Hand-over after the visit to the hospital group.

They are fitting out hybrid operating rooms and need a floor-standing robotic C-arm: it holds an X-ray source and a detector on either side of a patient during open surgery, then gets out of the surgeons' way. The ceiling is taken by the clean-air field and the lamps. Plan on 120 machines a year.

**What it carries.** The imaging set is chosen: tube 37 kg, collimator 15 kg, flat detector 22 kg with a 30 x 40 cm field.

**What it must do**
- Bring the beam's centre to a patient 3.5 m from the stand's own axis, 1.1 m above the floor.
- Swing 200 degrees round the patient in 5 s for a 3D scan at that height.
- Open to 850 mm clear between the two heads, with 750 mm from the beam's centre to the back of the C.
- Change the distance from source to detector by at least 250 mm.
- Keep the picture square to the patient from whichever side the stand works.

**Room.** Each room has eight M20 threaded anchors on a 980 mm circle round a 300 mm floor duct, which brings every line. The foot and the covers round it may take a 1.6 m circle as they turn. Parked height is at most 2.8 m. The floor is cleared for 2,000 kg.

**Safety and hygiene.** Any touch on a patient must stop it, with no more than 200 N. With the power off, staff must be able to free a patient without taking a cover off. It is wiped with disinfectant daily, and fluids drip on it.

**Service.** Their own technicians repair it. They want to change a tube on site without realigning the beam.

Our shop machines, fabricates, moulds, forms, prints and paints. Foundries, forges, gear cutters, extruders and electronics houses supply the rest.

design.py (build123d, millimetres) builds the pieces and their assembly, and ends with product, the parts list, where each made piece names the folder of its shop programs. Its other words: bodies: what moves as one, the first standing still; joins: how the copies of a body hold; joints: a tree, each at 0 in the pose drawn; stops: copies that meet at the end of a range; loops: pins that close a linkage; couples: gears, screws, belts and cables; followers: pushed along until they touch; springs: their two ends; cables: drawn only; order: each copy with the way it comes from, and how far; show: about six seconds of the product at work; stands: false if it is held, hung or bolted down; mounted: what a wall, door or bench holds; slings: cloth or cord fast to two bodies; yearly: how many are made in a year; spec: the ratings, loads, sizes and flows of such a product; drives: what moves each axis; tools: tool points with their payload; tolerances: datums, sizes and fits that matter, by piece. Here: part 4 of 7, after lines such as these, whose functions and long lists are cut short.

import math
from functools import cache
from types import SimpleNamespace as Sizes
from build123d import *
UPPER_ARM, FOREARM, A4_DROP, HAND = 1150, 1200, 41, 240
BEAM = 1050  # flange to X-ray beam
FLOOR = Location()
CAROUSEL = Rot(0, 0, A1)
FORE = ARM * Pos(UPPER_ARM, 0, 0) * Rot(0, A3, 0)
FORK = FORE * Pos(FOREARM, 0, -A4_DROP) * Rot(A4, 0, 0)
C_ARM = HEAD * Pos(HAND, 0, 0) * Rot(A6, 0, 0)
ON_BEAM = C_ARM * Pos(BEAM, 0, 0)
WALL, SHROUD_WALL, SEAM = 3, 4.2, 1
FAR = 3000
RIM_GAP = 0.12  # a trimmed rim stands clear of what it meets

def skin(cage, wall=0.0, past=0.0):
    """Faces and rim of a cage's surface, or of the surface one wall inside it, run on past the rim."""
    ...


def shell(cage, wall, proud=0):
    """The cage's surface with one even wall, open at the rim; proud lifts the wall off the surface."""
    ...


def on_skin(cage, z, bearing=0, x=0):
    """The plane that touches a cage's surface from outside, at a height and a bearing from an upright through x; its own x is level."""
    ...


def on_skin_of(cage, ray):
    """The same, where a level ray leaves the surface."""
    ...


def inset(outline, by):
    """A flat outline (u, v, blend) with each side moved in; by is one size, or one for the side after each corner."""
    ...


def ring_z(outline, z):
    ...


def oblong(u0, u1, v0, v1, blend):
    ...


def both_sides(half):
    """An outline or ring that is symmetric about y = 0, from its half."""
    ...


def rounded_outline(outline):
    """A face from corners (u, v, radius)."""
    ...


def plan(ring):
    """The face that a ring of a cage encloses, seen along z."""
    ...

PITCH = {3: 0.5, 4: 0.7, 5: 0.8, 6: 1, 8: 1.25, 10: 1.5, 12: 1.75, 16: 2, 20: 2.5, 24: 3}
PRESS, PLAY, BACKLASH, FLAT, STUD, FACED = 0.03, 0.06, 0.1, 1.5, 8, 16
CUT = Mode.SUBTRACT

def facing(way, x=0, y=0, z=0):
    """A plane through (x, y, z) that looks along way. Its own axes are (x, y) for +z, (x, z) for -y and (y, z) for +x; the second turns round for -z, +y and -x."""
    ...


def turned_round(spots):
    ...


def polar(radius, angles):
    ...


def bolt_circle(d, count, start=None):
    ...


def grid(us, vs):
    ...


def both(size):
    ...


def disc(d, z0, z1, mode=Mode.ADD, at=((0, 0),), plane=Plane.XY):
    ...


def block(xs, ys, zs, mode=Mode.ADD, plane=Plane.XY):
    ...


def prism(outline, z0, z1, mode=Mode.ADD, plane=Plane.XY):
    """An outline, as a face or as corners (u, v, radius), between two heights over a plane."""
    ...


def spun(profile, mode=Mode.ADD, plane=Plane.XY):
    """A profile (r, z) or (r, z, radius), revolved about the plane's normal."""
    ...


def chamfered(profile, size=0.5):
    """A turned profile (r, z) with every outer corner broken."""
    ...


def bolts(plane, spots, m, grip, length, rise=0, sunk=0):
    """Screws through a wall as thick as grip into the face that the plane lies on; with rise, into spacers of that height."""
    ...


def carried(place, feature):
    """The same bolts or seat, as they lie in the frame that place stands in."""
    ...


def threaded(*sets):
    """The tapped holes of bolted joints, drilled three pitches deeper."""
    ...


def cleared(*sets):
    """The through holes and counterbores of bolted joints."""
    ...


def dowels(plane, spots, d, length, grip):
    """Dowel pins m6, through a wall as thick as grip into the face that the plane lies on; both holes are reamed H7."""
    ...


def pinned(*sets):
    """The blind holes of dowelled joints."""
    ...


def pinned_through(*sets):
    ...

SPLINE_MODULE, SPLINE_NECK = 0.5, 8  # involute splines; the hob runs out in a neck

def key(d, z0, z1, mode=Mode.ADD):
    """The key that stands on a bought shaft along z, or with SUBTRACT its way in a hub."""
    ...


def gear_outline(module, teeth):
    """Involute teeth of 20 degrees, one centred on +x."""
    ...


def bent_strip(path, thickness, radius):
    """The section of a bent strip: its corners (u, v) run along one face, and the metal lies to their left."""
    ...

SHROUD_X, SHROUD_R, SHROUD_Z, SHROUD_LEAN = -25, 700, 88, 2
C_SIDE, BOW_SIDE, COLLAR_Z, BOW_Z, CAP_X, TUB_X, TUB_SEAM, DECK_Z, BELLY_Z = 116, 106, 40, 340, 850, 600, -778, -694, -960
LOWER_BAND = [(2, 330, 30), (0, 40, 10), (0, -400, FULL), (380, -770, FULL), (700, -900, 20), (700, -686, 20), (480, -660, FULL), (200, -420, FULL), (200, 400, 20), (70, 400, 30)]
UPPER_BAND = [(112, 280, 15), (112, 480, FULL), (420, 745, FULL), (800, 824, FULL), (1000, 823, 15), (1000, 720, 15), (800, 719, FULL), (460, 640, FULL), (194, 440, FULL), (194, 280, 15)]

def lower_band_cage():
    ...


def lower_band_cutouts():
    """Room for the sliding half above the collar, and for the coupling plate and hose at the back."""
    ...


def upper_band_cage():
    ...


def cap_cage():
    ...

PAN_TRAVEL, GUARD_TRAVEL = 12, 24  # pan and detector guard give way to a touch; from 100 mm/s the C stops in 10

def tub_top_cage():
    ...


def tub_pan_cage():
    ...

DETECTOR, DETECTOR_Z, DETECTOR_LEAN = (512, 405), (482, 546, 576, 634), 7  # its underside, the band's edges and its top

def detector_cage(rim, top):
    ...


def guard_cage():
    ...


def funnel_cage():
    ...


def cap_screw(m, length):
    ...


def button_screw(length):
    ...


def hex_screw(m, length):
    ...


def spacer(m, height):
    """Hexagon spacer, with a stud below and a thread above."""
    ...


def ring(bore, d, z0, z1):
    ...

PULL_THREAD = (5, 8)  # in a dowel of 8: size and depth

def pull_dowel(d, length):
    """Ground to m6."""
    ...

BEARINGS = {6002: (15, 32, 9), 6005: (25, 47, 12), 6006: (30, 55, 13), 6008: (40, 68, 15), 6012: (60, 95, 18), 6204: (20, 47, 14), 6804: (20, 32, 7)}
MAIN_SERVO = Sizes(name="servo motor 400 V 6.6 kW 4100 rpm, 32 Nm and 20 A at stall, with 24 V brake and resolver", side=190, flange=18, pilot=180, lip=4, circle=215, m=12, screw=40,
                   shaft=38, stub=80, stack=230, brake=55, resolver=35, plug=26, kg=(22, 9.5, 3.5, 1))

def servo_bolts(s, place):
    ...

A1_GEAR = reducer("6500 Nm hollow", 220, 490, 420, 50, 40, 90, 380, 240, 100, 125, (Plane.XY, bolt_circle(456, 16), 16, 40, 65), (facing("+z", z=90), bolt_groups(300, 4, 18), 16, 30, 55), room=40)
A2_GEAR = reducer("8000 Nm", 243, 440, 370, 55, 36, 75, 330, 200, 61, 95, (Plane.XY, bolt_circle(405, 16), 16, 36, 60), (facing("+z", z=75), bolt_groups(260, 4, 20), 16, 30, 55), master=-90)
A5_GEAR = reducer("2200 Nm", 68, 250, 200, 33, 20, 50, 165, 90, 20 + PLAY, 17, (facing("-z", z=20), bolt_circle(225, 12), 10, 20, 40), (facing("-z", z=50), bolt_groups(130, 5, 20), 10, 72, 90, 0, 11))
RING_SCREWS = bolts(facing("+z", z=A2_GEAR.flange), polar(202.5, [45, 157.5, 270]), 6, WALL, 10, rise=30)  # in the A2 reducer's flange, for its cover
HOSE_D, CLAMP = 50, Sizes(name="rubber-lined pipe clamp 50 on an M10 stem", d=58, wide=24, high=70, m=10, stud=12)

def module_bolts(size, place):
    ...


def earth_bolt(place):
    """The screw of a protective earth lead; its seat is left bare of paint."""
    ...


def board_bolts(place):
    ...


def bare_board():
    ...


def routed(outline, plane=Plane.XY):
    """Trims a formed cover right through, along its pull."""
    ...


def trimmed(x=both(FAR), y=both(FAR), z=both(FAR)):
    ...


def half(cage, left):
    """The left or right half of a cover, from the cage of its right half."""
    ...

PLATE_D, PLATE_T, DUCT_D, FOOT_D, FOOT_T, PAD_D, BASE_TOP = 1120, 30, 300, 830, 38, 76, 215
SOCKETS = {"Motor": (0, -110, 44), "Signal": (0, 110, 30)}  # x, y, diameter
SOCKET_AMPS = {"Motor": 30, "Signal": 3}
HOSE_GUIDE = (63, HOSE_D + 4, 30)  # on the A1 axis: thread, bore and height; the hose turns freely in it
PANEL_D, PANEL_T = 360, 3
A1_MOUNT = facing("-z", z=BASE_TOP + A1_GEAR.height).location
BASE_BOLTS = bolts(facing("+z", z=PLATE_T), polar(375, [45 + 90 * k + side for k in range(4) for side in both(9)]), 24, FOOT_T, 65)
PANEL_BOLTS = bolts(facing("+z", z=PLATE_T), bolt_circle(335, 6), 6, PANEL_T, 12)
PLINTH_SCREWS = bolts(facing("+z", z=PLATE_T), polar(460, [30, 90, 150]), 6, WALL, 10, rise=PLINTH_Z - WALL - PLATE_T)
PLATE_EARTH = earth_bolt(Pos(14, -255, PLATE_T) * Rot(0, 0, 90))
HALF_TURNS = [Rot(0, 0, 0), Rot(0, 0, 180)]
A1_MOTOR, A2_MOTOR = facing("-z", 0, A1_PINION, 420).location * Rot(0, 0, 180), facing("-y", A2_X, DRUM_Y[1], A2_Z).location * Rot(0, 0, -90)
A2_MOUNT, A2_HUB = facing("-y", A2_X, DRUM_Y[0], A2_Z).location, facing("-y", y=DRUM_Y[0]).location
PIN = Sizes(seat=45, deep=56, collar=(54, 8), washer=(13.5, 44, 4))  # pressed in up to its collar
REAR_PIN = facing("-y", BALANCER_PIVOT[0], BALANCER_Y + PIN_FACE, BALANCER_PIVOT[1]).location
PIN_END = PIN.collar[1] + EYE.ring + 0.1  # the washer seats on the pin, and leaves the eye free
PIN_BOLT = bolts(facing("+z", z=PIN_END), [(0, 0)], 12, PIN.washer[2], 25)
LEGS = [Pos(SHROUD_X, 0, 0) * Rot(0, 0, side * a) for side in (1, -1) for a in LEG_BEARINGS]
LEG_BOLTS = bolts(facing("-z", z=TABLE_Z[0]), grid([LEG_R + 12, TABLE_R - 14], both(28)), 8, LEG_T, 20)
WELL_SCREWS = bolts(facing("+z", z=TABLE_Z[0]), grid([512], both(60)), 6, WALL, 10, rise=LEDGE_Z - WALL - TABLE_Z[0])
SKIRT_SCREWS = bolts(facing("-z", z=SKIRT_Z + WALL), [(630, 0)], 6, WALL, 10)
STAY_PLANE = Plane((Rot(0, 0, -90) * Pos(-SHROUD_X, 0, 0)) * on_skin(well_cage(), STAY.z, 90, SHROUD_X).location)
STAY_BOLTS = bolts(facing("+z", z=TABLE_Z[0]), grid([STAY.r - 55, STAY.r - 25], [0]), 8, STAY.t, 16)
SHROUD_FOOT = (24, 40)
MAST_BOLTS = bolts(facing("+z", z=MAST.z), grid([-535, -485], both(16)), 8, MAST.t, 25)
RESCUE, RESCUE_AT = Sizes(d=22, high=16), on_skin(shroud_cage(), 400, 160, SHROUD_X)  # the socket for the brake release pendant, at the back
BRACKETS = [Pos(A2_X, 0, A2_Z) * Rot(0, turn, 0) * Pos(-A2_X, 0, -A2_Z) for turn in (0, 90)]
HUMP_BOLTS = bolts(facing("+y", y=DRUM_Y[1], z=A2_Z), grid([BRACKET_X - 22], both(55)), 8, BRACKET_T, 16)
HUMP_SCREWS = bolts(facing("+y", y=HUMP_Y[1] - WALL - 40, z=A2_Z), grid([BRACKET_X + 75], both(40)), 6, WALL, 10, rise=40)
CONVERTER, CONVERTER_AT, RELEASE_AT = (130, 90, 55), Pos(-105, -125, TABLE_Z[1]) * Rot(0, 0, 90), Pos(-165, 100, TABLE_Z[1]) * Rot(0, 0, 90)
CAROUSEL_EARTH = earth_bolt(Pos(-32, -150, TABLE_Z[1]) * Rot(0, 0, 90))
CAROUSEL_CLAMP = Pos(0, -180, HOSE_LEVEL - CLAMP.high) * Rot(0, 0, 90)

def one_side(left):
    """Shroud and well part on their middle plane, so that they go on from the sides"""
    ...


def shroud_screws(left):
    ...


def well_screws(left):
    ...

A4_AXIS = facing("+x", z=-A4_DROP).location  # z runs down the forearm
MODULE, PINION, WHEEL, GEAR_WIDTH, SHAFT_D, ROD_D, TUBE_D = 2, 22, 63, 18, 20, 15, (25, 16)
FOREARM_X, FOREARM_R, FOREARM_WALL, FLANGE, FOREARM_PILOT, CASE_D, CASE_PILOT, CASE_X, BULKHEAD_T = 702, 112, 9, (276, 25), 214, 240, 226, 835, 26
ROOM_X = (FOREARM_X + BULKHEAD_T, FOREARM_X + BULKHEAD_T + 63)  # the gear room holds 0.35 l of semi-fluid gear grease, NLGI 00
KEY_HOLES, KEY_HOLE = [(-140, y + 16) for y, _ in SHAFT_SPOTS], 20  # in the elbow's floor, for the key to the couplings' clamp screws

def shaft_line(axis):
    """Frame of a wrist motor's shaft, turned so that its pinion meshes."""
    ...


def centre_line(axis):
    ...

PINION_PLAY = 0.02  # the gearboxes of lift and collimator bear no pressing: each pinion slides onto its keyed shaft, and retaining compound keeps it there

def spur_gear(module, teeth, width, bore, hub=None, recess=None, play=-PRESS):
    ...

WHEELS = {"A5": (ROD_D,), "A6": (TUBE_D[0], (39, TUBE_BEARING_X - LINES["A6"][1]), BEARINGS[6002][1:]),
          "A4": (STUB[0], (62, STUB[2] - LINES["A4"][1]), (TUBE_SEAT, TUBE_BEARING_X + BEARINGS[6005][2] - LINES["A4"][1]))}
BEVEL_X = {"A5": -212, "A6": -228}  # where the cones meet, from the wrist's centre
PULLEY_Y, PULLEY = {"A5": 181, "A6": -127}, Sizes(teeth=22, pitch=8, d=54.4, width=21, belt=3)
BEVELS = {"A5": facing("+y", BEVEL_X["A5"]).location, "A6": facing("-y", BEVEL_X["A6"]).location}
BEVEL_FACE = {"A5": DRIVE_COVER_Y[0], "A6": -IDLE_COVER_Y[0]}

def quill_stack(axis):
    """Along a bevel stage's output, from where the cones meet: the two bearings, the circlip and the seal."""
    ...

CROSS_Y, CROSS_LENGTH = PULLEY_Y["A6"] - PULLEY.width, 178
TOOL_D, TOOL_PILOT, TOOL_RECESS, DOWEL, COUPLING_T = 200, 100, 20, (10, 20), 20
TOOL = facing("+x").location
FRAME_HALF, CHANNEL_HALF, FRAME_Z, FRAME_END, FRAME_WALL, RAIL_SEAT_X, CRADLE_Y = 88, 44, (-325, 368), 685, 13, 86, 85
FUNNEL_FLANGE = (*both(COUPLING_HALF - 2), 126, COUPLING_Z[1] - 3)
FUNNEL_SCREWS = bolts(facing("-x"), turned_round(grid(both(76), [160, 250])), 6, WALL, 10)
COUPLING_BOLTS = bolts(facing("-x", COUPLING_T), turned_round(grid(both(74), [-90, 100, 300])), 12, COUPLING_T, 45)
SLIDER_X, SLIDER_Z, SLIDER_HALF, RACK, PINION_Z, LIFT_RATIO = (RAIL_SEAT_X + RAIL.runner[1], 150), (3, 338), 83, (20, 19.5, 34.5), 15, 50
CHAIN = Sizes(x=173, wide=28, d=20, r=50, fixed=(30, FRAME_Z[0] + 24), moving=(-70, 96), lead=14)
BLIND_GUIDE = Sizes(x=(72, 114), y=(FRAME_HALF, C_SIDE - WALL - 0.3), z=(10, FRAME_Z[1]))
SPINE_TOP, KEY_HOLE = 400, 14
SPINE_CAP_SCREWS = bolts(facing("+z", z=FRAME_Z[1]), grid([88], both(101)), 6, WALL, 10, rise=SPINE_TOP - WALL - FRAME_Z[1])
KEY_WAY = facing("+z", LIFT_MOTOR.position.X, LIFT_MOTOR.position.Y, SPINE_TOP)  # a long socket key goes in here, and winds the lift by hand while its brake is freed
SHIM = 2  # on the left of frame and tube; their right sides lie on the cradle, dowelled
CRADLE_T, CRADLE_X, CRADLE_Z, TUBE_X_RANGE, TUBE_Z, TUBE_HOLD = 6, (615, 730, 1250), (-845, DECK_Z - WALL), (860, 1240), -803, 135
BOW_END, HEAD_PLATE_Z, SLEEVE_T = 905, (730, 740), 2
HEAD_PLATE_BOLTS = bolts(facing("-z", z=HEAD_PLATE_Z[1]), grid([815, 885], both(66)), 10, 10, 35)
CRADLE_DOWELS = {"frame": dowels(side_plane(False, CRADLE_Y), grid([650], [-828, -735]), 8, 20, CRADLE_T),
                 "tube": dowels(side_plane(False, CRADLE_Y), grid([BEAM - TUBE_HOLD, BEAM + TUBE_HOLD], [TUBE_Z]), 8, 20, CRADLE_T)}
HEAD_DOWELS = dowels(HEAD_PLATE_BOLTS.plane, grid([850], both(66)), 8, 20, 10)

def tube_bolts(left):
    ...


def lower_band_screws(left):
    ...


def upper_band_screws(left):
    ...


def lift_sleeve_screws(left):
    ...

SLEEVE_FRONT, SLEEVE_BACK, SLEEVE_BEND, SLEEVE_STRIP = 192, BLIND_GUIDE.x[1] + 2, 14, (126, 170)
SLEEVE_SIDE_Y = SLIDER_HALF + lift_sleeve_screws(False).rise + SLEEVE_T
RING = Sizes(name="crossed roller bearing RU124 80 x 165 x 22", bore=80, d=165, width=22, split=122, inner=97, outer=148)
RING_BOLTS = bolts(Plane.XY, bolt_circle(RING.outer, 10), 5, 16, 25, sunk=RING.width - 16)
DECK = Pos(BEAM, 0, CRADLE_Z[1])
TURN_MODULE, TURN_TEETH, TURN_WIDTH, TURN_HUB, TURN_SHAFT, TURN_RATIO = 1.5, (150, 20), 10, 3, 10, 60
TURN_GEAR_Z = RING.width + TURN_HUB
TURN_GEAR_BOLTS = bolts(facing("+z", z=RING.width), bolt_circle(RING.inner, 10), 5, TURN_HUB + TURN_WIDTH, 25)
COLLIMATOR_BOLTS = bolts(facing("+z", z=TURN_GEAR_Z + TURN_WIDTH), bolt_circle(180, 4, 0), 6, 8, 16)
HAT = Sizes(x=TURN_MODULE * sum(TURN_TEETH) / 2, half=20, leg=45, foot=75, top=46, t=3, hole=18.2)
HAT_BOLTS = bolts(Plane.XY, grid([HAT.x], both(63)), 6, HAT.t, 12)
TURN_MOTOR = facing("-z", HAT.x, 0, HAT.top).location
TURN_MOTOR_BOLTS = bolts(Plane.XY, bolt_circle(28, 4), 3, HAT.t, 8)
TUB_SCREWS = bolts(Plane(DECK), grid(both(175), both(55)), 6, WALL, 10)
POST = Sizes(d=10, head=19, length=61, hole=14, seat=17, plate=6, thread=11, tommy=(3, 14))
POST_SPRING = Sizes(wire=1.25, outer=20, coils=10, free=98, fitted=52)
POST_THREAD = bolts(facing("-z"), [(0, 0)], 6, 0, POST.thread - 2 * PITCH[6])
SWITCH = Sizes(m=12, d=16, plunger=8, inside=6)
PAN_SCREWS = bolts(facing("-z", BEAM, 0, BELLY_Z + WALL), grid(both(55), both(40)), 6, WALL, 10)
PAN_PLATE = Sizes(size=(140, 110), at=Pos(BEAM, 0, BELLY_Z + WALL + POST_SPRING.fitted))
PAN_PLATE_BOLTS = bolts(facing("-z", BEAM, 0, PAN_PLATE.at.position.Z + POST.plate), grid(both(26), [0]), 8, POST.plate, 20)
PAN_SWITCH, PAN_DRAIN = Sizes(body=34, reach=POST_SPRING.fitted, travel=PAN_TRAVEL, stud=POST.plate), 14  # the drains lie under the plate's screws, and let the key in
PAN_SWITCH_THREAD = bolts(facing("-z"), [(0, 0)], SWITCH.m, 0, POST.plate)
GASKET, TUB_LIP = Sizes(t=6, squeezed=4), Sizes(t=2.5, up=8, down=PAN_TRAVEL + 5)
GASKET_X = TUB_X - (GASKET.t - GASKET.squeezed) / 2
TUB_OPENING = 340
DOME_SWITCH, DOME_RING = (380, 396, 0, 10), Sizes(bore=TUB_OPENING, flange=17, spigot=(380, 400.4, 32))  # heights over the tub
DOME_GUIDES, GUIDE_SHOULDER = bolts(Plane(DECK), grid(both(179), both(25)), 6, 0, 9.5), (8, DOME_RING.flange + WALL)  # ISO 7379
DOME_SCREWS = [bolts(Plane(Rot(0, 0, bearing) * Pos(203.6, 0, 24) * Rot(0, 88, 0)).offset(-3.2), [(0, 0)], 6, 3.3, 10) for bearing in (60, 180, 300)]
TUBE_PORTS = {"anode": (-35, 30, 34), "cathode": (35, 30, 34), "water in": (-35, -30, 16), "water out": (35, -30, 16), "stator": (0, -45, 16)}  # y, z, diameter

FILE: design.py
def xray_tube():
    with BuildPart() as p:
        spun([(0, TUBE_X_RANGE[0]), (CRADLE_Y - 3, TUBE_X_RANGE[0], 8), (CRADLE_Y - 3, TUBE_X_RANGE[1], 20), (0, TUBE_X_RANGE[1])], plane=facing("+x", z=TUBE_Z))
        for x in both(TUBE_HOLD):
            block((BEAM + x - 16, BEAM + x + 16), (-CRADLE_Y, CRADLE_Y - SHIM), (TUBE_Z - 45, TUBE_Z + 45))
        block((BEAM - 40, BEAM + 40), both(25), (PAN_PLATE_BOLTS.plane.origin.Z, TUBE_Z))
        disc(70, TUBE_Z, CRADLE_Z[1] - CRADLE_T - 2, at=[(BEAM, 0)])
        for y, z, d in TUBE_PORTS.values():
            disc(d, 0, 30, plane=facing("-x", TUBE_X_RANGE[0], y, TUBE_Z + z))
        threaded(tube_bolts(False), tube_bolts(True), PAN_PLATE_BOLTS)
        pinned(CRADLE_DOWELS["tube"])
    return p.part


def turn_gear_profile():
    tip, top = TURN_MODULE * (TURN_TEETH[0] / 2 + 1), TURN_GEAR_Z + TURN_WIDTH
    return [(RING.bore / 2, RING.width), (58, RING.width), (58, TURN_GEAR_Z), (tip, TURN_GEAR_Z), (tip, top), (RING.bore / 2, top)]


def make_collimator_gear():
    with BuildPart() as p:
        spun(turn_gear_profile())
        prism(gear_outline(TURN_MODULE, TURN_TEETH[0]), 0, FAR, Mode.INTERSECT)
        cleared(TURN_GEAR_BOLTS)
        threaded(COLLIMATOR_BOLTS)
    return p.part


def make_collimator_pinion():
    return spur_gear(TURN_MODULE, TURN_TEETH[1], TURN_WIDTH, TURN_SHAFT, play=PINION_PLAY)


def collimator():
    base = COLLIMATOR_BOLTS.plane.origin.Z
    with BuildPart() as p:
        disc(200, base, base + COLLIMATOR_BOLTS.grip)
        prism(oblong(*both(68), *both(68), 10), base, base + 160)
        disc(112, base, base + 8, CUT)
        block(both(62), both(47), (base + 156, FAR), CUT)
        disc(16, 0, 80, plane=facing("-y", -40, 0, base + 60))
        cleared(COLLIMATOR_BOLTS)
    return p.part


def hat_path():
    y, top = HAT.leg + HAT.t, HAT.top - HAT.t
    return [(-HAT.foot, 0), (-HAT.leg, 0), (-HAT.leg, top), (HAT.leg, top), (HAT.leg, 0), (HAT.foot, 0)]


def make_motor_bridge():
    with BuildPart() as p:
        prism(bent_strip(hat_path(), HAT.t, HAT.t), HAT.x - HAT.half, HAT.x + HAT.half, plane=facing("+x"))
        disc(HAT.hole, 0, HAT.t, CUT, plane=Plane(TURN_MOTOR))
        cleared(HAT_BOLTS, carried(TURN_MOTOR, TURN_MOTOR_BOLTS))
    return p.part


def gearmotor():
    with BuildPart() as p:
        spun([(0, -90), (16, -90, 2), (16, -40), (18, -40), (18, 0), (9, 0), (9, 2), (0, 2)])
        disc(TURN_SHAFT + PLAY, -30, 2, CUT)
        disc(14, -20, -10, CUT)
        threaded(TURN_MOTOR_BOLTS)
    return p.part


def gearmotor_shaft():
    end = HAT.top - TURN_GEAR_Z
    with BuildPart() as p:
        disc(TURN_SHAFT, -30 + PLAY, end)
        disc(14 - PLAY, -20 + PLAY, -10 - PLAY)
        key(TURN_SHAFT, end - TURN_WIDTH, end)
    return p.part


def tub_opening():
    return Pos(BEAM, 0) * Face(Wire.make_circle(TUB_OPENING / 2))


STRIP_T, TAIL_HOLE, TUB_STRIP = 3, 6, Sizes(z=(-752, -716))
TUB_TAILS = [on_skin(tub_top_cage(), sum(TUB_STRIP.z) / 2, bearing, 900) for bearing in (-90, 90)]


def tail_holes(*planes):
    """For the leads of keypads and switching strips."""
    for plane in planes:
        disc(TAIL_HOLE, -WALL - 1, 1, CUT, plane=plane)


def make_tub_top():
    with BuildPart() as p:
        add(shell(tub_top_cage(), WALL))
        trimmed(x=(TUB_X + GASKET.squeezed, FAR))
        routed(tub_opening())
        cleared(TUB_SCREWS)
        disc(GUIDE_SHOULDER[0] + 1, -1, WALL + 1, CUT, DOME_GUIDES.spots, DOME_GUIDES.plane)
        tail_holes(*TUB_TAILS)
    return p.part


def tub_strip(left):
    """The two meet in the middle of the tub's far end."""
    with BuildPart() as p:
        add(shell(tub_top_cage(), STRIP_T, STRIP_T))
        trimmed(x=(GASKET_X + GASKET.t, FAR), y=one_side(left), z=TUB_STRIP.z)
    return p.part


def tub_lip():
    """It laps over the pan, and sheds what runs down the tub."""
    (outside, rim), (inside, mouth) = (skin(tub_top_cage(), -proud, TUB_LIP.down) for proud in (TUB_LIP.t, 0))
    with BuildPart() as p:
        add(Solid(Shell(outside + inside + [Face(rim, [mouth])])))
        trimmed(x=(GASKET_X + GASKET.t, FAR), z=(-FAR, TUB_SEAM + TUB_LIP.up))
    return p.part


def gasket_outline():
    outer, inner = [(C_SIDE, -845, 0), (C_SIDE, -690, 15), (84, -656, 20)], [(88, -680, 10), (107, -698, 10), (107, -845, 0)]
    across = lambda corners: [(-y, z, radius) for y, z, radius in reversed(corners)]
    return rounded_outline([*outer, *across(outer), *across(inner), *inner])


def make_tub_gasket():
    """Closed-cell foam between band and tub, squeezed by a third"""
    with BuildPart() as p:
        prism(gasket_outline(), 0, GASKET.t)
    return p.part


def make_tub_pan():
    with BuildPart() as p:
        add(shell(tub_pan_cage(), WALL))
        trimmed(x=(GASKET_X + GASKET.t + SEAM, FAR))
        cleared(PAN_SCREWS)
        disc(PAN_DRAIN, -1, WALL + 1, CUT, PAN_PLATE_BOLTS.spots, PAN_SCREWS.plane)
    return p.part


def post_profile():
    r, head, seated = POST.d / 2, POST.head / 2, POST_SPRING.fitted + POST.plate
    cone = seated - POST.seat / 2
    return chamfered([(0, 0), (r, 0), (r, cone + r), (head, cone + head), (head, POST.length), (0, POST.length)])


@cache
def make_post():
    """A pin through its cross hole holds it while its screw is tightened."""
    d, z = POST.tommy
    with BuildPart() as p:
        spun(post_profile())
        threaded(POST_THREAD)
        disc(d, *both(POST.d), CUT, plane=facing("+x", z=POST.length - z))
    return p.part


def make_post_spring():
    return ring(POST_SPRING.outer - 2 * POST_SPRING.wire, POST_SPRING.outer, 0, POST_SPRING.fitted)


def post_seats(spots):
    r, mouth = POST.hole / 2, POST.seat / 2
    for spot in spots:
        spun([(0, 0), (r, 0), (r, POST.plate - mouth + r), (mouth, POST.plate), (0, POST.plate)], CUT, facing("+z", *spot))


def pan_plate_outline():
    return rounded_outline(oblong(*both(PAN_PLATE.size[0] / 2), *both(PAN_PLATE.size[1] / 2), 12))


def make_pan_plate():
    with BuildPart() as p:
        prism(pan_plate_outline(), 0, POST.plate)
        post_seats(PAN_SCREWS.spots)
        cleared(carried(PAN_PLATE.at.inverse(), PAN_PLATE_BOLTS))
        threaded(PAN_SWITCH_THREAD)
    return p.part


def plunger_switch(s):
    with BuildPart() as p:
        spun([(0, -s.body), (SWITCH.d / 2, -s.body), (SWITCH.d / 2, 0), (SWITCH.m / 2, 0), (SWITCH.m / 2, s.stud), (0, s.stud)])
        disc(SWITCH.plunger + PLAY, -s.body, SWITCH.inside + s.travel + 1 - s.body, CUT)
    return p.part


def switch_plunger(s):
    r = SWITCH.plunger / 2
    with BuildPart() as p:
        spun([(0, -s.reach), (r, -s.reach, r - 1), (r, SWITCH.inside - s.body), (0, SWITCH.inside - s.body)])
    return p.part


DOME = [(204, 14, 0), (203, 42, 4), (199, 46, 4), (198, 62, 4), (194, 66, 4), (188, 120, 160), (146, 196, 6), (140, 199, 6), (136, 206, 8), (60, 214, 300), (0, 214, 0)]  # r, z, blend


def dome_section(wall=0.0):
    """The dome's half section, or that of the room inside it."""
    sides = [wall] * (len(DOME) - 1) + [0, 0]
    outline = [*DOME, (0, DOME[0][1], 0)]
    return [(u, v, max(corner[2] + wall * (1 if k in (2, 4, 7) else -1), 0) * bool(corner[2])) for k, ((u, v, _), corner) in enumerate(zip(inset(outline, sides), outline))]


def make_dome():
    with BuildPart() as p:
        spun(dome_section())
        spun(dome_section(WALL), CUT)
        cleared(*DOME_SCREWS)
    return p.part


def make_dome_ring():
    (inner, outer, top), low = DOME_RING.spigot, DOME_SWITCH[3]
    with BuildPart() as p:
        spun([(DOME_RING.bore / 2, low), (DOME[0][0], low), DOME[0][:2], (outer / 2, DOME[0][1]), (outer / 2, top), (inner / 2, top), (inner / 2, DOME_RING.flange), (DOME_RING.bore / 2, DOME_RING.flange)])
        disc(GUIDE_SHOULDER[0] + 1, low, DOME_RING.flange, CUT, DOME_GUIDES.spots)
        threaded(*DOME_SCREWS)
    return p.part


def shoulder_screw():
    d, length = GUIDE_SHOULDER
    with BuildPart() as p:
        spun([(0, -DOME_GUIDES.length), (3, -DOME_GUIDES.length), (3, 0), (d / 2, 0), (d / 2, length), (6.5, length), (6.5, length + 5.5), (0, length + 5.5)])
        with BuildSketch(Plane.XY.offset(length + 5.5)):
            RegularPolygon(2, 6, major_radius=False)
        extrude(amount=-3, mode=CUT)
    return p.part


# ---------------------------------------------------------------- detector end of the C; under the covers
DRUM_D, DRUM_Z, DRUM_FLOOR, STATOR, ROTOR, ENCODER, HUB_Z = 236, (636, HEAD_PLATE_Z[0]), 648, (132, 190, 673, 703), (80, 130, 675, 701), (80, 104, 743, 751), (621, 752)
TURN_BRAKE = Sizes(name="spring-applied hollow-shaft brake 24 V 12 W, 20 Nm", d=150, hub=96, z=(708, HEAD_PLATE_Z[0]))
BRAKE_BOLTS = bolts(facing("+z", z=HEAD_PLATE_Z[0]), bolt_circle(130, 3, 0), 5, 10, 20)
CARRIER_T = 10
CARRIER, PANEL = (470, 372, CARRIER_T), (420, 320, 532, HUB_Z[0] - CARRIER_T)
# The guard carries the scatter grid on two rails, and floats under the panel: each rail hangs by two posts from a bar, and has a switch over each end.
GRID = Sizes(x=(-200, DETECTOR[0] / 2 - 6), wide=316, z=(494, 504), tab=(120, 14), notch=1.35)
GRID_RAIL = Sizes(half=200, y=(154, 184), z=(DETECTOR_Z[0] + WALL, 508), lane=173, play=0.2)
GUARD_SWITCH, SWITCH_SPOTS = Sizes(body=77, reach=PANEL[3] - GRID_RAIL.z[1], travel=GUARD_TRAVEL, stud=CARRIER_T), grid(both(170), [GRID_RAIL.lane])
SWITCH_THREADS = bolts(facing("-z", z=PANEL[3]), turned_round(SWITCH_SPOTS), SWITCH.m, 0, CARRIER_T)
GUARD_FEET, GUARD_FOOT = bolts(facing("-z", z=GRID_RAIL.z[0]), turned_round(grid(both(140), [GRID_RAIL.lane - 4])), 6, WALL, 10), (20, 8)
GRID_CATCH = bolts(facing("+y", y=GRID_RAIL.y[1], z=sum(GRID.z) / 2), [(0, 0)], 6, 0, GRID_RAIL.y[1] - GRID.wide / 2)
POST_SPOTS, GUARD_BAR = grid(both(115), [0]), Sizes(size=(260, 24), at=Pos(0, GRID_RAIL.lane, GRID_RAIL.z[1] + POST_SPRING.fitted), key_hole=12)
POST_BOLTS = bolts(facing("-z", 0, GRID_RAIL.lane, GRID_RAIL.z[1]), POST_SPOTS, 6, 16, 25, sunk=GRID_RAIL.z[1] - GRID_RAIL.z[0] - 16)
GUARD_BAR_BOLTS = bolts(facing("-z", 0, GRID_RAIL.lane, PANEL[3]), grid(both(60), [0]), 6, POST.plate, 14, rise=PANEL[3] - GUARD_BAR.at.position.Z - POST.plate)
NIPPLES, NIPPLE_TOP = grid([0], both(21)), PANEL[3] + 12  # for the detector's coolant
TURN_STOPS = dowels(facing("-z", z=DRUM_Z[0]), polar(93, both(101)), 10, 24, 12)  # the dog meets them 5 degrees past the range
TURN_DOG = dowels(facing("+z", z=PANEL[3]), polar(93, [0]), 10, 22, 22)
DRUM_DOWELS = dowels(facing("+z", z=DRUM_Z[1]), bolt_circle(212, 2, 0), 6, 20, 10)
DRUM_BOLTS = bolts(facing("+z", z=DRUM_Z[1]), bolt_circle(212, 6, 30), 8, 10, 25)
HUB_BOLTS = bolts(facing("-z"), bolt_circle(RING.inner, 10), 5, DRUM_FLOOR - PANEL[3], 45)
DRUM_RING = Pos(0, 0, DRUM_FLOOR)
PANEL_BOLTS_UP = bolts(facing("-z", z=PANEL[3]), grid(both(222), both(120)), 8, 6, 16)
HOUSING_SCREWS = bolts(facing("+z", z=HUB_Z[0]), grid(both(195), both(150)), 6, WALL, 10, rise=DETECTOR_Z[3] - WALL - HUB_Z[0])
CAP_SCREWS = bolts(facing("+z", z=HEAD_PLATE_Z[1]), grid([-110], both(60)) + grid([45], both(92)), 6, WALL, 10, rise=80)
READ_HEAD = bolts(facing("+z", z=HEAD_PLATE_Z[1]), grid([-66], both(12)), 4, 14, 20)  # in the open, so that a feeler gauge sets its gap
GUARD_BOARD_AT = Pos(88, 0, HEAD_PLATE_Z[1]) * Rot(0, 0, 90)
HEAD_PLATE_HOLES = [(0, 0, RING.bore + 4), (-40, -74, 14)]  # x, y, diameter: for the hub, and the leads of motor and brake
HEAD_EARTH = earth_bolt(Pos(-125, 25, HEAD_PLATE_Z[1]) * Rot(0, 0, 180))
SLOT = Sizes(wide=350, high=12, z=sum(GRID.z) / 2, deep=18, end=31.5)  # for the scatter grid


def head_plate_outline():
    return rounded_outline(both_sides([(800 - BEAM, -SLIDER_HALF, 6), (-160, -SLIDER_HALF - 8, 100), (-40, -128, 120), (90, -122, 70), (140, -45, 70)]))


def make_head_plate():
    with BuildPart() as p:
        prism(head_plate_outline(), *HEAD_PLATE_Z)
        for x, y, d in HEAD_PLATE_HOLES:
            disc(d, *HEAD_PLATE_Z, CUT, [(x, y)])
        cleared(DRUM_BOLTS, BRAKE_BOLTS, carried(Pos(-BEAM, 0, 0), HEAD_PLATE_BOLTS))
        pinned_through(DRUM_DOWELS, carried(Pos(-BEAM, 0, 0), HEAD_DOWELS))
        threaded(CAP_SCREWS, HEAD_EARTH, READ_HEAD, board_bolts(GUARD_BOARD_AT))
    return p.part


def drum_profile():
    r, (low, high) = DRUM_D / 2, DRUM_Z
    bellows = [(r - 4, low), (r - 4, low + 20), (r - 2, low + 22), (r - 2, low + 44), (r, low + 46), (r, high)]
    return chamfered([(RING.split / 2 + 2, low), *bellows, (STATOR[1] / 2 + PLAY / 2, high), (STATOR[1] / 2 + PLAY / 2, STATOR[2]), (RING.d / 2 + PLAY / 2, STATOR[2]),
                      (RING.d / 2 + PLAY / 2, DRUM_FLOOR), (RING.split / 2 + 2, DRUM_FLOOR)])


def make_drum():
    with BuildPart() as p:
        spun(drum_profile())
        threaded(DRUM_BOLTS, carried(DRUM_RING, RING_BOLTS))
        pinned(DRUM_DOWELS, TURN_STOPS)
    return p.part


def hub_profile():
    r = (RING.bore - PLAY) / 2
    return chamfered([(28, HUB_Z[0]), (56, HUB_Z[0]), (56, DRUM_FLOOR), (r, DRUM_FLOOR), (r, HUB_Z[1]), (28, HUB_Z[1])])


def make_detector_hub():
    with BuildPart() as p:
        spun(hub_profile())
        cleared(carried(DRUM_RING, HUB_BOLTS))
    return p.part


def read_head():
    with BuildPart() as p:
        block((-76, -ENCODER[1] / 2 - 1), both(18), (HEAD_PLATE_Z[1], HEAD_PLATE_Z[1] + READ_HEAD.grip))
        cleared(READ_HEAD)
    return p.part


def turn_brake():
    with BuildPart() as p:
        add(ring(TURN_BRAKE.hub + PLAY, TURN_BRAKE.d, *TURN_BRAKE.z))
        threaded(BRAKE_BOLTS)
    return p.part


CARRIER_THREADS = [PANEL_BOLTS_UP, HOUSING_SCREWS, *(carried(turn, b) for turn in HALF_TURNS for b in (SWITCH_THREADS, GUARD_BAR_BOLTS))]


def carrier_outline():
    return rounded_outline(oblong(*both(CARRIER[0] / 2), *both(CARRIER[1] / 2), 20))


def make_detector_carrier():
    with BuildPart() as p:
        prism(carrier_outline(), PANEL[3], HUB_Z[0])
        disc(RING.bore, PANEL[3], HUB_Z[0], CUT)
        cleared(carried(DRUM_RING, HUB_BOLTS))
        pinned_through(TURN_DOG)
        threaded(*CARRIER_THREADS)
    return p.part


def flat_panel():
    long, wide, low, high = PANEL
    with BuildPart() as p:
        prism(oblong(*both(long / 2), *both(wide / 2), 8), low, high - 6)
        for x, y in PANEL_BOLTS_UP.spots:
            block((0.8 * x, x + math.copysign(10, x)), (y - 12, y + 12), (high - PANEL_BOLTS_UP.grip, high))
            block((0.8 * x, 0.94 * x), (y - 12, y + 12), (high - 12, high))
        disc(30, high - 6, NIPPLE_TOP)
        disc(8, high - 6, NIPPLE_TOP, at=NIPPLES)
        cleared(PANEL_BOLTS_UP)
    return p.part


def scatter_grid():
    """It is drawn out by its tab; a ball catches in the notch at each side."""
    (wide, long), edge = GRID.tab, GRID.wide / 2
    with BuildPart() as p:
        block(GRID.x, both(edge), GRID.z)
        prism(oblong(GRID.x[1] - 10, GRID.x[1] + long, *both(wide / 2), 6), GRID.z[0], GRID.z[0] + 4)
        block((GRID.x[1] + long - 3, GRID.x[1] + long), both(wide / 2 - 6), GRID.z)
        for hand in both(1):
            prism([(-GRID.notch, hand * edge, 0), (0, hand * (edge - GRID.notch), 0), (GRID.notch, hand * edge, 0)], *GRID.z, CUT)
    return p.part


@cache
def make_grid_rail():
    play = GRID_RAIL.play
    with BuildPart() as p:
        block(both(GRID_RAIL.half), GRID_RAIL.y, GRID_RAIL.z)
        block(both(FAR), (0, GRID.wide / 2 + play), (GRID.z[0] - play, GRID.z[1] + play), CUT)
        disc(GUARD_BAR.key_hole, 0, FAR, CUT, GUARD_BAR_BOLTS.spots, GUARD_BAR_BOLTS.plane)
        cleared(POST_BOLTS)
        threaded(GUARD_FEET, GRID_CATCH)
    return p.part


def guard_bar_outline():
    return rounded_outline(oblong(*both(GUARD_BAR.size[0] / 2), *both(GUARD_BAR.size[1] / 2), 6))


@cache
def make_guard_bar():
    with BuildPart() as p:
        prism(guard_bar_outline(), 0, POST.plate)
        post_seats(POST_SPOTS)
        cleared(carried(GUARD_BAR.at.inverse(), GUARD_BAR_BOLTS))
    return p.part


def ball_plunger():
    with BuildPart() as p:
        disc(6, 0.4, 14.4)
        with Locations((0, 0, 1.15)):
            Sphere(1.75)
    return p.part


def detector_opening():
    return Face(Wire.make_circle(DRUM_D / 2 - 16))


def make_detector_housing():
    with BuildPart() as p:
        add(shell(detector_cage(*DETECTOR_Z[2:]), WALL))
        routed(detector_opening())
        cleared(HOUSING_SCREWS)
        tail_holes(*KEYPAD_TAILS)
    return p.part


def make_detector_guard():
    with BuildPart() as p:
        add(shell(guard_cage(), WALL))
        prism(oblong(DETECTOR[0] / 2 - SLOT.deep, FAR, *both(SLOT.wide / 2), SLOT.end), SLOT.z - SLOT.high / 2, SLOT.z + SLOT.high / 2, CUT)
        cleared(*(carried(turn, GUARD_FEET) for turn in HALF_TURNS))
    return p.part


BUMPER_T = 2


def bumper():
    """A rubber skirt on the housing's rim; the guard moves freely inside it."""
    rim, (low, high) = oblong(*both(DETECTOR[0] / 2), *both(DETECTOR[1] / 2), 32), DETECTOR_Z[1:3]
    with BuildPart() as p:
        prism(plan(inset(rim, -BUMPER_T - 0.5)), low, high + RIM_GAP)
        prism(plan(inset(rim, -0.5)), low, high - BUMPER_T, CUT)
        prism(plan(inset(rim, 2 * WALL)), low, high + RIM_GAP, CUT)
    return p.part


KEYPADS = [Rot(0, 0, 90 * k) * Pos(DETECTOR[k % 2] / 2, 0, DETECTOR_Z[2]) * Rot(0, -DETECTOR_LEAN, 0) * facing("+x", z=27).location for k in range(4)]
KEYPAD_TAILS = [Plane(at * Pos(-14, 0)) for at in KEYPADS]


def keypad():
    with BuildPart() as p:
        block((-66, 74), both(1.5), (0, 0.4))
        block((-68, -64), both(12), (0, 0.4))
        with BuildSketch():
            with Locations((-66, 11), (-66, -11), (-14, 0)):
                SlotOverall(42, 16)
            with Locations((24, 0), (49, 0)):
                Circle(9)
            with Locations((74, 0)):
                SlotOverall(38, 16, rotation=90)
        extrude(amount=1.5)
    return p.part


def make_guard_board():
    return bare_board()


# ---------------------------------------------------------------- covers of the C; a draw as deep as the band is wide parts in the middle
FUNNEL_RELIEF = 20  # round the heads of the upper coupling screws
BAND_TAILS = {"lower": (C_SIDE, 565, -742), "upper": (BOW_SIDE, 830, 770)}
CAP_STRIP_Z = (731, 752)
NIP, NIP_HALF, WIPER_Z, WIPE = [(0, 402, 0), (150, 402, 0), (240, 560, 0), (0, 560, 0)], 92, (18, 22), 0.3
CAP_TAIL = on_skin(cap_cage(), CAP_STRIP_Z[1] - 6, 0, BEAM)


def nip_tail(left):
    return on_skin_of(half(upper_band_cage(), left), Axis((170, 86 if left else -86, 440), (-1, 0, 0)))


def band_tail(which, left):
    y, x, z = BAND_TAILS[which]
    return facing("+y" if left else "-y", x, y if left else -y, z)


def make_lower_band(left):
    with BuildPart() as p:
        add(shell(half(lower_band_cage(), left), WALL))
        trimmed(x=(-FAR, TUB_X), z=(-FAR, FRAME_Z[1] - 0.5))
        routed(lower_band_cutouts(), facing("-y"))
        cleared(lower_band_screws(left))
        tail_holes(band_tail("lower", left))
    return p.part


def make_upper_band(left):
    with BuildPart() as p:
        add(shell(half(upper_band_cage(), left), WALL))
        trimmed(x=(-FAR, CAP_X), z=(BOW_Z + 2, FAR))
        cleared(upper_band_screws(left))
        tail_holes(band_tail("upper", left), nip_tail(left))
    return p.part


def band_strip(outline, y, screws, left, **limits):
    """A switching strip on the flat side of a band, punched for the band's screws."""
    with BuildPart() as p:
        prism(outline, *((-y - STRIP_T, -y) if left else (y, y + STRIP_T)), plane=facing("-y"))
        trimmed(**limits)
        disc(12, 0, FAR, CUT, screws.spots, screws.plane)
    return p.part


def lower_strip(left):
    outer, inner = (plan(inset(LOWER_BAND, [by] * 4 + [-100, -100, -100, -100, -100, by])) for by in (84, 120))
    return band_strip(outer - inner, C_SIDE, lower_band_screws(left), left, x=(0, TUB_X), z=(-FAR, COLLAR_Z - 14))


def upper_strip(left):
    return band_strip(plan(inset(UPPER_BAND, 26)), BOW_SIDE, upper_band_screws(left), left, x=(0, CAP_X), z=(BOW_Z + 2, FAR))


def sleeve_strip(left):
    return band_strip(oblong(*SLEEVE_STRIP, 0, SLIDER_Z[1], 0), SLEEVE_SIDE_Y, lift_sleeve_screws(left), left)


def nip_strip(left):
    """On the back of the bow, where it closes on the spine as the detector rises"""
    with BuildPart() as p:
        add(shell(half(upper_band_cage(), left), STRIP_T, STRIP_T))
        prism(NIP, *((-NIP_HALF, 0) if left else (0, NIP_HALF)), Mode.INTERSECT, facing("-y"))
    return p.part


def spine_cap_cage():
    rim = both_sides([(35, -88, 6), (62, -C_SIDE, 8), (BLIND_GUIDE.x[1] + 0.5, -C_SIDE, 6)])
    top = inset(rim, [4, 1.2, 1.2, 1.2, 4, 12])
    return [ring_z(rim, FRAME_Z[1]), ring_z(top, SPINE_TOP), ring_z(inset(top, 13), SPINE_TOP)], [6]


def make_spine_cap():
    """Over the drum of the roller cover"""
    with BuildPart() as p:
        add(shell(spine_cap_cage(), WALL))
        cleared(SPINE_CAP_SCREWS)
        disc(KEY_HOLE, -WALL - 1, 1, CUT, plane=KEY_WAY)
    return p.part


def blanking_plug():
    r = KEY_HOLE / 2
    with BuildPart() as p:
        spun([(0, 1.5), (r + 2, 1.5, 1), (r + 2, 0), (r, 0), (r, -WALL), (r + 0.6, -WALL), (r - 1, -WALL - 4), (0, -WALL - 4)])
    return p.part


def collar_wiper(left):
    """Closes the collar round the sleeve"""
    inside, mouth = skin(half(lower_band_cage(), left), WALL)
    wiped = SLEEVE_SIDE_Y - WIPE
    with BuildPart() as p:
        add(Solid(Shell([*inside, Face(mouth)])))
        trimmed(x=(SLEEVE_BACK - 1.5, FAR), z=WIPER_Z)
        prism([(0, -wiped, 0), (SLEEVE_FRONT - WIPE, -wiped, SLEEVE_BEND + SLEEVE_T), (SLEEVE_FRONT - WIPE, wiped, SLEEVE_BEND + SLEEVE_T), (0, wiped, 0)], *WIPER_Z, CUT)
        block(SLEEVE_STRIP, both(wiped + STRIP_T), WIPER_Z, CUT)
    return p.part

def band_seal():
    """Laps under the seam of the band's inner curve; it is drawn into the bands by as much as they press it aside"""
    (_, near), (_, far) = (skin(lower_band_cage(), wall - 0.25) for wall in (WALL, WALL + 2))
    with BuildPart() as p:
        extrude(Face(near, [far]), amount=8, both=True)
        prism([(120, WIPER_Z[0], 0), (120, -400, 0), (TUB_X - 2, -760, 0), (TUB_X - 2, WIPER_Z[0], 0)], *both(FAR), Mode.INTERSECT, facing("-y"))
    return p.part


def collar_trim(left):
    """The lip round the mouth of the tube half."""
    with BuildPart() as p:
        add(shell(half(lower_band_cage(), left), 4, 4))
        prism([(130, COLLAR_Z - 14, 0), (130, COLLAR_Z + 27, 0), (165, COLLAR_Z, 20), (240, COLLAR_Z - 8, 0), (240, COLLAR_Z - 20, 0), (160, COLLAR_Z - 14, 0)], *both(FAR), Mode.INTERSECT, facing("-y"))
    return p.part


def make_cap():
    with BuildPart() as p:
        add(shell(cap_cage(), WALL))
        trimmed(x=(CAP_X + SEAM, FAR))
        cleared(carried(Pos(BEAM, 0, 0), CAP_SCREWS))
        tail_holes(CAP_TAIL)
    return p.part


def cap_strip():
    with BuildPart() as p:
        add(shell(cap_cage(), STRIP_T, STRIP_T))
        trimmed(x=(CAP_X + SEAM, FAR), z=CAP_STRIP_Z)
    return p.part


def make_funnel():
    (outside, rim), (inside, mouth) = skin(funnel_cage()), skin(funnel_cage(), WALL, 1)
    with BuildPart() as p:
        add(Solid(Shell([*outside, Face(rim)])))
        prism(oblong(*FUNNEL_FLANGE, 0), -WALL, 0, plane=facing("+x"))
        add(Solid(Shell([*inside, Face(mouth)])), mode=CUT)
        trimmed(z=(-FAR, FUNNEL_FLANGE[3]))
        cleared(FUNNEL_SCREWS)
        disc(FUNNEL_RELIEF, COUPLING_T - 1, COUPLING_T + WALL + 1, CUT, COUPLING_BOLTS.spots[2::3], COUPLING_BOLTS.plane)
    return p.part


# ---------------------------------------------------------------- the parts list, by the body that carries each part
CAST_ALLOY, ALLOY, HARD_ALLOY, SHEET_ALLOY = "aluminium A356", "aluminium 6061-T6", "aluminium 7075-T6", "aluminium 5052-H32"
IRON, STEEL, TOUGH_STEEL, GEAR_STEEL, SHAFT_STEEL, RACK_STEEL = "ductile iron", "mild steel S235", "alloy steel 42CrMo4", "case-hardening steel 16MnCr5", "hardened shaft steel", "steel C45"
COVER, ACETAL, FOAM, PRINTED = "ABS V0", "acetal (POM)", "foam", "PA12"
WHITE, CHARCOAL, PALE = "#f4f4f2 plastic", "#34363f plastic", "#c9ccd2 plastic"
WHITE_PAINT, DARK_PAINT, GREY_PAINT, BLACK_PAINT, ZINC = "#f4f4f2 paint", "#2f3138 paint", "#8d9096 paint", "#1c1c1e paint", "zinc steel"


def made(places, folder, material, finish, **more):
    return Sizes(places=places, piece={"folder": folder, "material": material, "finish": finish, **more})


def cover(frame, folder, finish=WHITE, **more):
    return made([frame], folder, COVER, finish, **more)


def bought(places, name, kg=None, finish="steel", material="steel", **more):
    return Sizes(places=places, piece={"bought": name, "finish": finish, "material": material, **({"grams": round(1000 * kg)} if kg else {}), **more})


def standard(places, name):
    return Sizes(places=places, piece={"bought": name})


def thread(male, m, start, end, pitch=None):
    return {"male": male, "d": m, "pitch": pitch or PITCH[m], "from": list(start), "to": list(end)}


def tapped_holes(*sets):
    return [thread(False, b.m, b.plane.from_local_coords((*s, 0)), b.plane.from_local_coords((*s, -b.depth))) for b in sets for s in b.spots]


def screws(frames, *sets, kind="ISO4762", spare=0, **more):
    """The screws of bolted joints of one size, in each of the frames."""
    b = sets[0]
    places = [frame * b.plane.location * Pos(*s, b.rise + b.grip + spare) for frame in frames for b in sets for s in b.spots]
    shape = {"ISO4762": cap_screw, "ISO4017": hex_screw, "ISO7380": lambda m, length: button_screw(length)}[kind]
    return Sizes(places=places, piece={"bought": f"{kind} M{b.m}x{b.length}", **more}, shape=lambda: shape(b.m, b.length))


def buttons(frames, *sets, finish=WHITE_PAINT):
    """The screws of covers, whose formed walls may come out a little full."""
    return screws(frames, *sets, kind="ISO7380", spare=PLAY, finish=finish)


def spacers(frames, *sets):
    b = sets[0]
    ends = [thread(True, b.m, (0, 0, 0), (0, 0, -STUD)), thread(False, b.m, (0, 0, b.rise), (0, 0, b.rise - STUD - 1))]
    part = bought([frame * b.plane.location * Pos(*s) for frame in frames for b in sets for s in b.spots], f"hexagon spacer M{b.m} x {b.rise:g}, male and female", finish=ZINC, threads=ends)
    return Sizes(**vars(part), shape=lambda: spacer(b.m, b.rise))


def servo_part(s, place, k):
    """Housing, rotor, brake or resolver."""
    return bought([place], s.name, s.kg[k], (BLACK_PAINT, "steel", GREY_PAINT, BLACK_PAINT)[k])


def reducer_part(r, place, role, finish=GREY_PAINT):
    share = {"case": 0.42, "carrier": 0.56, "input": 0, "seal": 0.002}[role]
    more = {"threads": tapped_holes(r.hub)} if role == "carrier" and r is not A5_GEAR else {}
    more = {"threads": tapped_holes(RING_SCREWS)} if role == "case" and r is A2_GEAR else more
    if role == "seal":
        return bought([place], r.name, share * r.kg, "black rubber", "rubber NBR")
    return bought([place], r.name, share * r.kg, finish if role == "case" else "steel", **more)


def lug(frame, earth):
    return bought([frame * earth.plane.location], "ring terminal M6, 6 mm2", finish="nickel", material="copper")


def pins(frames, *sets):
    d, length = sets[0].d, sets[0].length
    part = standard([frame * s.plane.location * Pos(*spot, s.grip - length) for frame in frames for s in sets for spot in s.spots], f"ISO2338 {d}x{length}")
    return Sizes(**vars(part), shape=lambda: ring(0, d, 0, length))


def pull_pins(frames, *sets):
    """Dowels that are drawn by their thread before the parts can be parted."""
    d, length = sets[0].d, sets[0].length
    part = bought(pins(frames, *sets).places, f"pull dowel ISO 8735 {d} x {length}, tapped M{PULL_THREAD[0]}", threads=[thread(False, PULL_THREAD[0], (0, 0, length), (0, 0, length - PULL_THREAD[1]))])
    return Sizes(**vars(part), shape=lambda: pull_dowel(d, length))


def seal(places, name):
    return bought(places, name, finish="black rubber", material="rubber FKM")


def strip_part(place, name):
    return bought([place], STRIP_NAME.format(name), finish="#94969c rubber", material="TPE")


def wiper_part(side):
    return bought([C_ARM], f"self-adhesive wiper lip, 4 thick, {side}", finish=WHITE, material="rubber EPDM")


def switch_part(places, s, plunger=False):
    name = f"plunger switch M12 with {s.travel + 1} of travel, two positive-opening contacts, 24 V 1 A"
    return bought(places, name, 0.01) if plunger else bought(places, name, 0.05, "nickel", threads=[thread(True, SWITCH.m, (0, 0, 0), (0, 0, s.stud))])


def foot_part(places, size, stud, finish="black rubber"):
    return bought(places, "rubber-metal buffer {} x {} with M6 stud".format(*size), finish=finish, material="rubber NBR", threads=[thread(True, 6, (0, 0, 0), (0, 0, -stud))])


def panel_part(name, x, y, d, nut=False, **more):
    return bought([Pos(x, y, PLATE_T + PANEL_T)], f"lock nut M{d} x 1.5" if nut else name, **{"finish": "nickel", **more},
                  threads=[thread(not nut, d, (0, 0, -3 if nut else 0), (0, 0, -9 if nut else -18), 1.5)])


def socket_part(name, nut=False):
    return panel_part(f"{name.lower()} panel socket M{SOCKETS[name][2]} x 1.5, {SOCKET_AMPS[name]} A a contact, keyed, with angled plug", *SOCKETS[name], nut)


def clamp_part(place):
    return bought([place], CLAMP.name, 0.25, ZINC, threads=[thread(True, CLAMP.m, (0, 0, 0), (0, 0, -CLAMP.stud))])


def at_x(frame, x):
    return frame * Pos(0, 0, x)


def side_line(axis, x):
    return FORE * shaft_line(axis) * Pos(0, 0, x)


def centre(axis, x):
    return FORE * centre_line(axis) * Pos(0, 0, x)


def bevel_name(axis):
    return f"bevel gearbox set 1:1, lapped spiral mitre gears m3 z20, 58 Nm, one splined {WHEELS[axis][0]} x {SPLINE_MODULE}, one bored {SHAFT_D}"


def in_quill(axis, what, along=0.0):
    return at_x(FORK * BEVELS[axis], vars(quill_stack(axis))[what] + along)


def tensioner_name(axis):
    return TENSIONER_NAME.format(abs(PULLEY_Y[axis]) - BEVEL_FACE[axis])


SIDES = (False, True)
SIDE_LEGS = [CAROUSEL * leg for leg in LEGS[1::3]]
PULLEY_NAME, BELT_NAME = f"toothed pulley {PULLEY.pitch}M {PULLEY.teeth} teeth with one flange", "toothed belt 8M carbon, 21 wide, {} long"
NEEDLE_NAME, TENSIONER_NAME = "drawn-cup needle bearing HK 2020 2RS", "eccentric belt tensioner with toothed roller 54, post {} long"
TOOL_FACE = C_ARM * TOOL
TURN_PINION = C_ARM * DECK * TURN_MOTOR * Rot(0, 0, 180 / TURN_TEETH[1])
A5_INPUT, A6_INPUT = FORK * facing("+y").location, FORK * facing("-y").location
CROSS_SHAFT = FORK * facing("+y", y=CROSS_Y).location
REAR_BEARING_X, BALL_6006, BALL_6008, BALL_6012 = ROOM_X[0] - BEARINGS[6006][2], "ball bearing 6006", "ball bearing 6008-2RS", "ball bearing 6012-2RS"
ROD_END_AT, TUBE_END_AT = centre("A5", FOREARM + BEVEL_X["A5"]), centre("A6", FOREARM + BEVEL_X["A6"]) * Rot(180, 0, 0)
GEAR_CASE = at_x(FORE * A4_AXIS, FOREARM_X)
BALANCER_NAME, TURN_MOTOR_NAME = "gas-over-oil balancer 26 kN, 316 stroke, GE 40 eyes", f"DC servo motor 24 V 20 W with {TURN_RATIO}:1 gearhead, 1.5 Nm, and multi-turn absolute encoder"
LIFT_BOX_NAME, TORQUE_MOTOR = f"right-angle planetary gearbox {LIFT_RATIO}:1, 60 Nm", "frameless torque motor 190 x 30, 48 V, 22 Nm"
DETECTOR_NAME = "flat X-ray detector 30 x 40 cm, 24 V 60 W, liquid-cooled"
PAN_POSTS = [C_ARM * Pos(BEAM + x, y, BELLY_Z + WALL) for x, y in PAN_SCREWS.spots]
GUARD_POSTS = [ON_BEAM * turn * Pos(x, GRID_RAIL.lane, GRID_RAIL.z[1]) for turn in HALF_TURNS for x, _ in POST_SPOTS]
GUARD_SWITCHES = [ON_BEAM * turn * Pos(*spot, PANEL[3]) for turn in HALF_TURNS for spot in SWITCH_SPOTS]
STRIP_NAME, CHAIN_NAME = "self-adhesive switching strip, two channels, normally closed, 24 V, {}", f"{{}} end bracket of an energy chain {CHAIN.wide} x {CHAIN.d}, R{CHAIN.r}"

PARTS = {
    "floor": {
        "Floor plate": made([FLOOR], "floor_plate", STEEL, GREY_PAINT),
        "Socket panel": made([FLOOR], "socket_panel", STEEL, ZINC),
        "Motor socket": socket_part("Motor"),
        "Signal socket": socket_part("Signal"),
        "Motor socket nut": socket_part("Motor", True),
        "Signal socket nut": socket_part("Signal", True),
        "Hose guide": panel_part(f"flared conduit bush M{HOSE_GUIDE[0]} x 1.5", 0, 0, HOSE_GUIDE[0], finish="black plastic", material="PA6"),
        "Hose guide nut": panel_part("", 0, 0, HOSE_GUIDE[0], nut=True),
        "Panel screw": screws([FLOOR], PANEL_BOLTS),
        "Plate lug": lug(FLOOR, PLATE_EARTH),
        "Plate earth screw": screws([FLOOR], PLATE_EARTH),
        "Light strip": bought(HALF_TURNS, "self-adhesive LED strip in opal silicone, IP67, 24 V 8 W", 0.08, WHITE, "silicone"),
        "Plinth spacer": spacers(HALF_TURNS, PLINTH_SCREWS),
        "Plinth": made(HALF_TURNS, "plinth", COVER, PALE),
        "Plinth screw": buttons(HALF_TURNS, PLINTH_SCREWS),
        "Base": made([FLOOR], "base", IRON, DARK_PAINT),
        "Base screw": screws([FLOOR], BASE_BOLTS, kind="ISO4017"),
        "A1 carrier": reducer_part(A1_GEAR, A1_MOUNT, "carrier"),
        "A1 hub screw": screws([A1_MOUNT], A1_GEAR.hub),
    },
    "carousel": {
        "Carousel": made([CAROUSEL], "carousel", IRON, DARK_PAINT),
        "A1 reducer": reducer_part(A1_GEAR, CAROUSEL * A1_MOUNT, "case"),
        "A1 seal": reducer_part(A1_GEAR, CAROUSEL * A1_MOUNT, "seal"),
        "A1 case screw": screws([CAROUSEL * A1_MOUNT], A1_GEAR.case),
        "A1 motor": servo_part(MAIN_SERVO, CAROUSEL * A1_MOTOR, 0),
        "A1 brake": servo_part(MAIN_SERVO, CAROUSEL * A1_MOTOR, 2),
        "A1 resolver": servo_part(MAIN_SERVO, CAROUSEL * A1_MOTOR, 3),
        "A1 motor screw": screws([FLOOR], servo_bolts(MAIN_SERVO, CAROUSEL * A1_MOTOR)),
        "A2 reducer": reducer_part(A2_GEAR, CAROUSEL * A2_MOUNT, "case", DARK_PAINT),
        "A2 seal": reducer_part(A2_GEAR, CAROUSEL * A2_MOUNT, "seal"),
        "A2 case screw": screws([CAROUSEL * A2_MOUNT], A2_GEAR.case),
        "A2 motor": servo_part(MAIN_SERVO, CAROUSEL * A2_MOTOR, 0),
        "A2 brake": servo_part(MAIN_SERVO, CAROUSEL * A2_MOTOR, 2),
        "A2 resolver": servo_part(MAIN_SERVO, CAROUSEL * A2_MOTOR, 3),
        "A2 motor screw": screws([FLOOR], servo_bolts(MAIN_SERVO, CAROUSEL * A2_MOTOR)),
        "Rear pin": made([CAROUSEL * REAR_PIN], "pivot_pin", GEAR_STEEL, "steel"),
        "Rear pin washer": bought([at_x(CAROUSEL * REAR_PIN, PIN_END)], "washer ISO 7094 {} x {} x {}".format(*PIN.washer)),
        "Rear pin screw": screws([CAROUSEL * REAR_PIN], PIN_BOLT),
        "Carousel clamp": clamp_part(CAROUSEL * CAROUSEL_CLAMP),
        "Resolver converter": bought([CAROUSEL * CONVERTER_AT], "resolver-to-digital converter, 8 channels, 24 V 10 W", 0.9, GREY_PAINT, "aluminium"),
        "Converter screw": screws([CAROUSEL], module_bolts(CONVERTER, CONVERTER_AT)),
        "Release board spacer": spacers([CAROUSEL], board_bolts(RELEASE_AT)),
        "Brake release board": made([at_x(CAROUSEL * RELEASE_AT, board_bolts(FLOOR).rise)], "brake_release_board", "FR4", "green"),
        "Release board screw": screws([CAROUSEL], board_bolts(RELEASE_AT)),
        "Carousel lug": lug(CAROUSEL, CAROUSEL_EARTH),
        "Carousel earth screw": screws([CAROUSEL], CAROUSEL_EARTH),
        "Leg": made([CAROUSEL * leg for leg in LEGS], "leg", STEEL, DARK_PAINT),
        "Leg screw": screws([CAROUSEL * leg for leg in LEGS], LEG_BOLTS),
        "Skirt": made([CAROUSEL * Pos(SHROUD_X, 0, 0) * turn for turn in HALF_TURNS], "skirt", COVER, PALE),
        "Skirt screw": buttons([CAROUSEL * leg for leg in LEGS], SKIRT_SCREWS),
        "Hump bracket": made([CAROUSEL * at for at in BRACKETS], "hump_bracket", STEEL, DARK_PAINT),
        "Hump bracket screw": screws([CAROUSEL], *(carried(at, HUMP_BOLTS) for at in BRACKETS), *(carried(leg, STAY_BOLTS) for leg in LEGS[1::3])),
        "Hump spacer": spacers([CAROUSEL * at for at in BRACKETS], HUMP_SCREWS),
        "Hump": cover(CAROUSEL, "hump", CHARCOAL),
        "Hump screw": buttons([CAROUSEL * at for at in BRACKETS], HUMP_SCREWS, finish=DARK_PAINT),
        "Shoulder ring spacer": spacers([CAROUSEL * A2_MOUNT], RING_SCREWS),
        "Shoulder ring": cover(CAROUSEL * A2_MOUNT, "shoulder_ring", CHARCOAL),
        "Shoulder ring screw": buttons([CAROUSEL * A2_MOUNT], RING_SCREWS, finish=DARK_PAINT),
        "Stay": made(SIDE_LEGS, "stay", STEEL, DARK_PAINT),
        "Mast": made([CAROUSEL], "mast", STEEL, DARK_PAINT),
        "Mast screw": screws([CAROUSEL], MAST_BOLTS),
        "Well spacer": spacers([CAROUSEL * leg for leg in LEGS[::3]], WELL_SCREWS),
        "Right well": cover(CAROUSEL, "right_well", CHARCOAL),
        "Left well": cover(CAROUSEL, "left_well", CHARCOAL),
        "Well screw": buttons([CAROUSEL * leg for leg in LEGS[::3]], WELL_SCREWS, finish=DARK_PAINT),
        "Shroud foot": foot_part([at_x(leg * STAY_PLANE.location, PLAY) for leg in SIDE_LEGS], SHROUD_FOOT, 10),
        "Shroud spacer": spacers([CAROUSEL], *(b for left in SIDES for b in (*shroud_screws(left), well_screws(left)[1]))),
        "Right shroud": cover(CAROUSEL, "right_shroud", inside=CHARCOAL),
        "Left shroud": cover(CAROUSEL, "left_shroud", inside=CHARCOAL),
        "Rescue socket": bought([CAROUSEL * RESCUE_AT.location * Pos(0, 0, PLAY)], f"panel socket M{RESCUE.d} x 1.5, 10 contacts of 5 A, keyed, with sealing cap", finish=WHITE, material="PA6-GF30",
                                threads=[thread(True, RESCUE.d, (0, 0, 0), (0, 0, -18), 1.5)]),
        "Rescue socket nut": bought([CAROUSEL * RESCUE_AT.location * Pos(0, 0, 3 - SHROUD_WALL - 0.3)], f"lock nut M{RESCUE.d} x 1.5", finish="nickel", threads=[thread(False, RESCUE.d, (0, 0, -3), (0, 0, -9), 1.5)]),
        "Shroud screw": buttons([CAROUSEL], *shroud_screws(False), *shroud_screws(True)),
    },
    "A1 rotor": {
        "A1 rotor": servo_part(MAIN_SERVO, CAROUSEL * A1_MOTOR, 1),
        "A1 input gear": reducer_part(A1_GEAR, CAROUSEL * A1_MOTOR, "input"),
    },
    "A2 rotor": {
        "A2 rotor": servo_part(MAIN_SERVO, CAROUSEL * A2_MOTOR, 1),
        "A2 input gear": reducer_part(A2_GEAR, CAROUSEL * A2_MOTOR, "input"),
    },
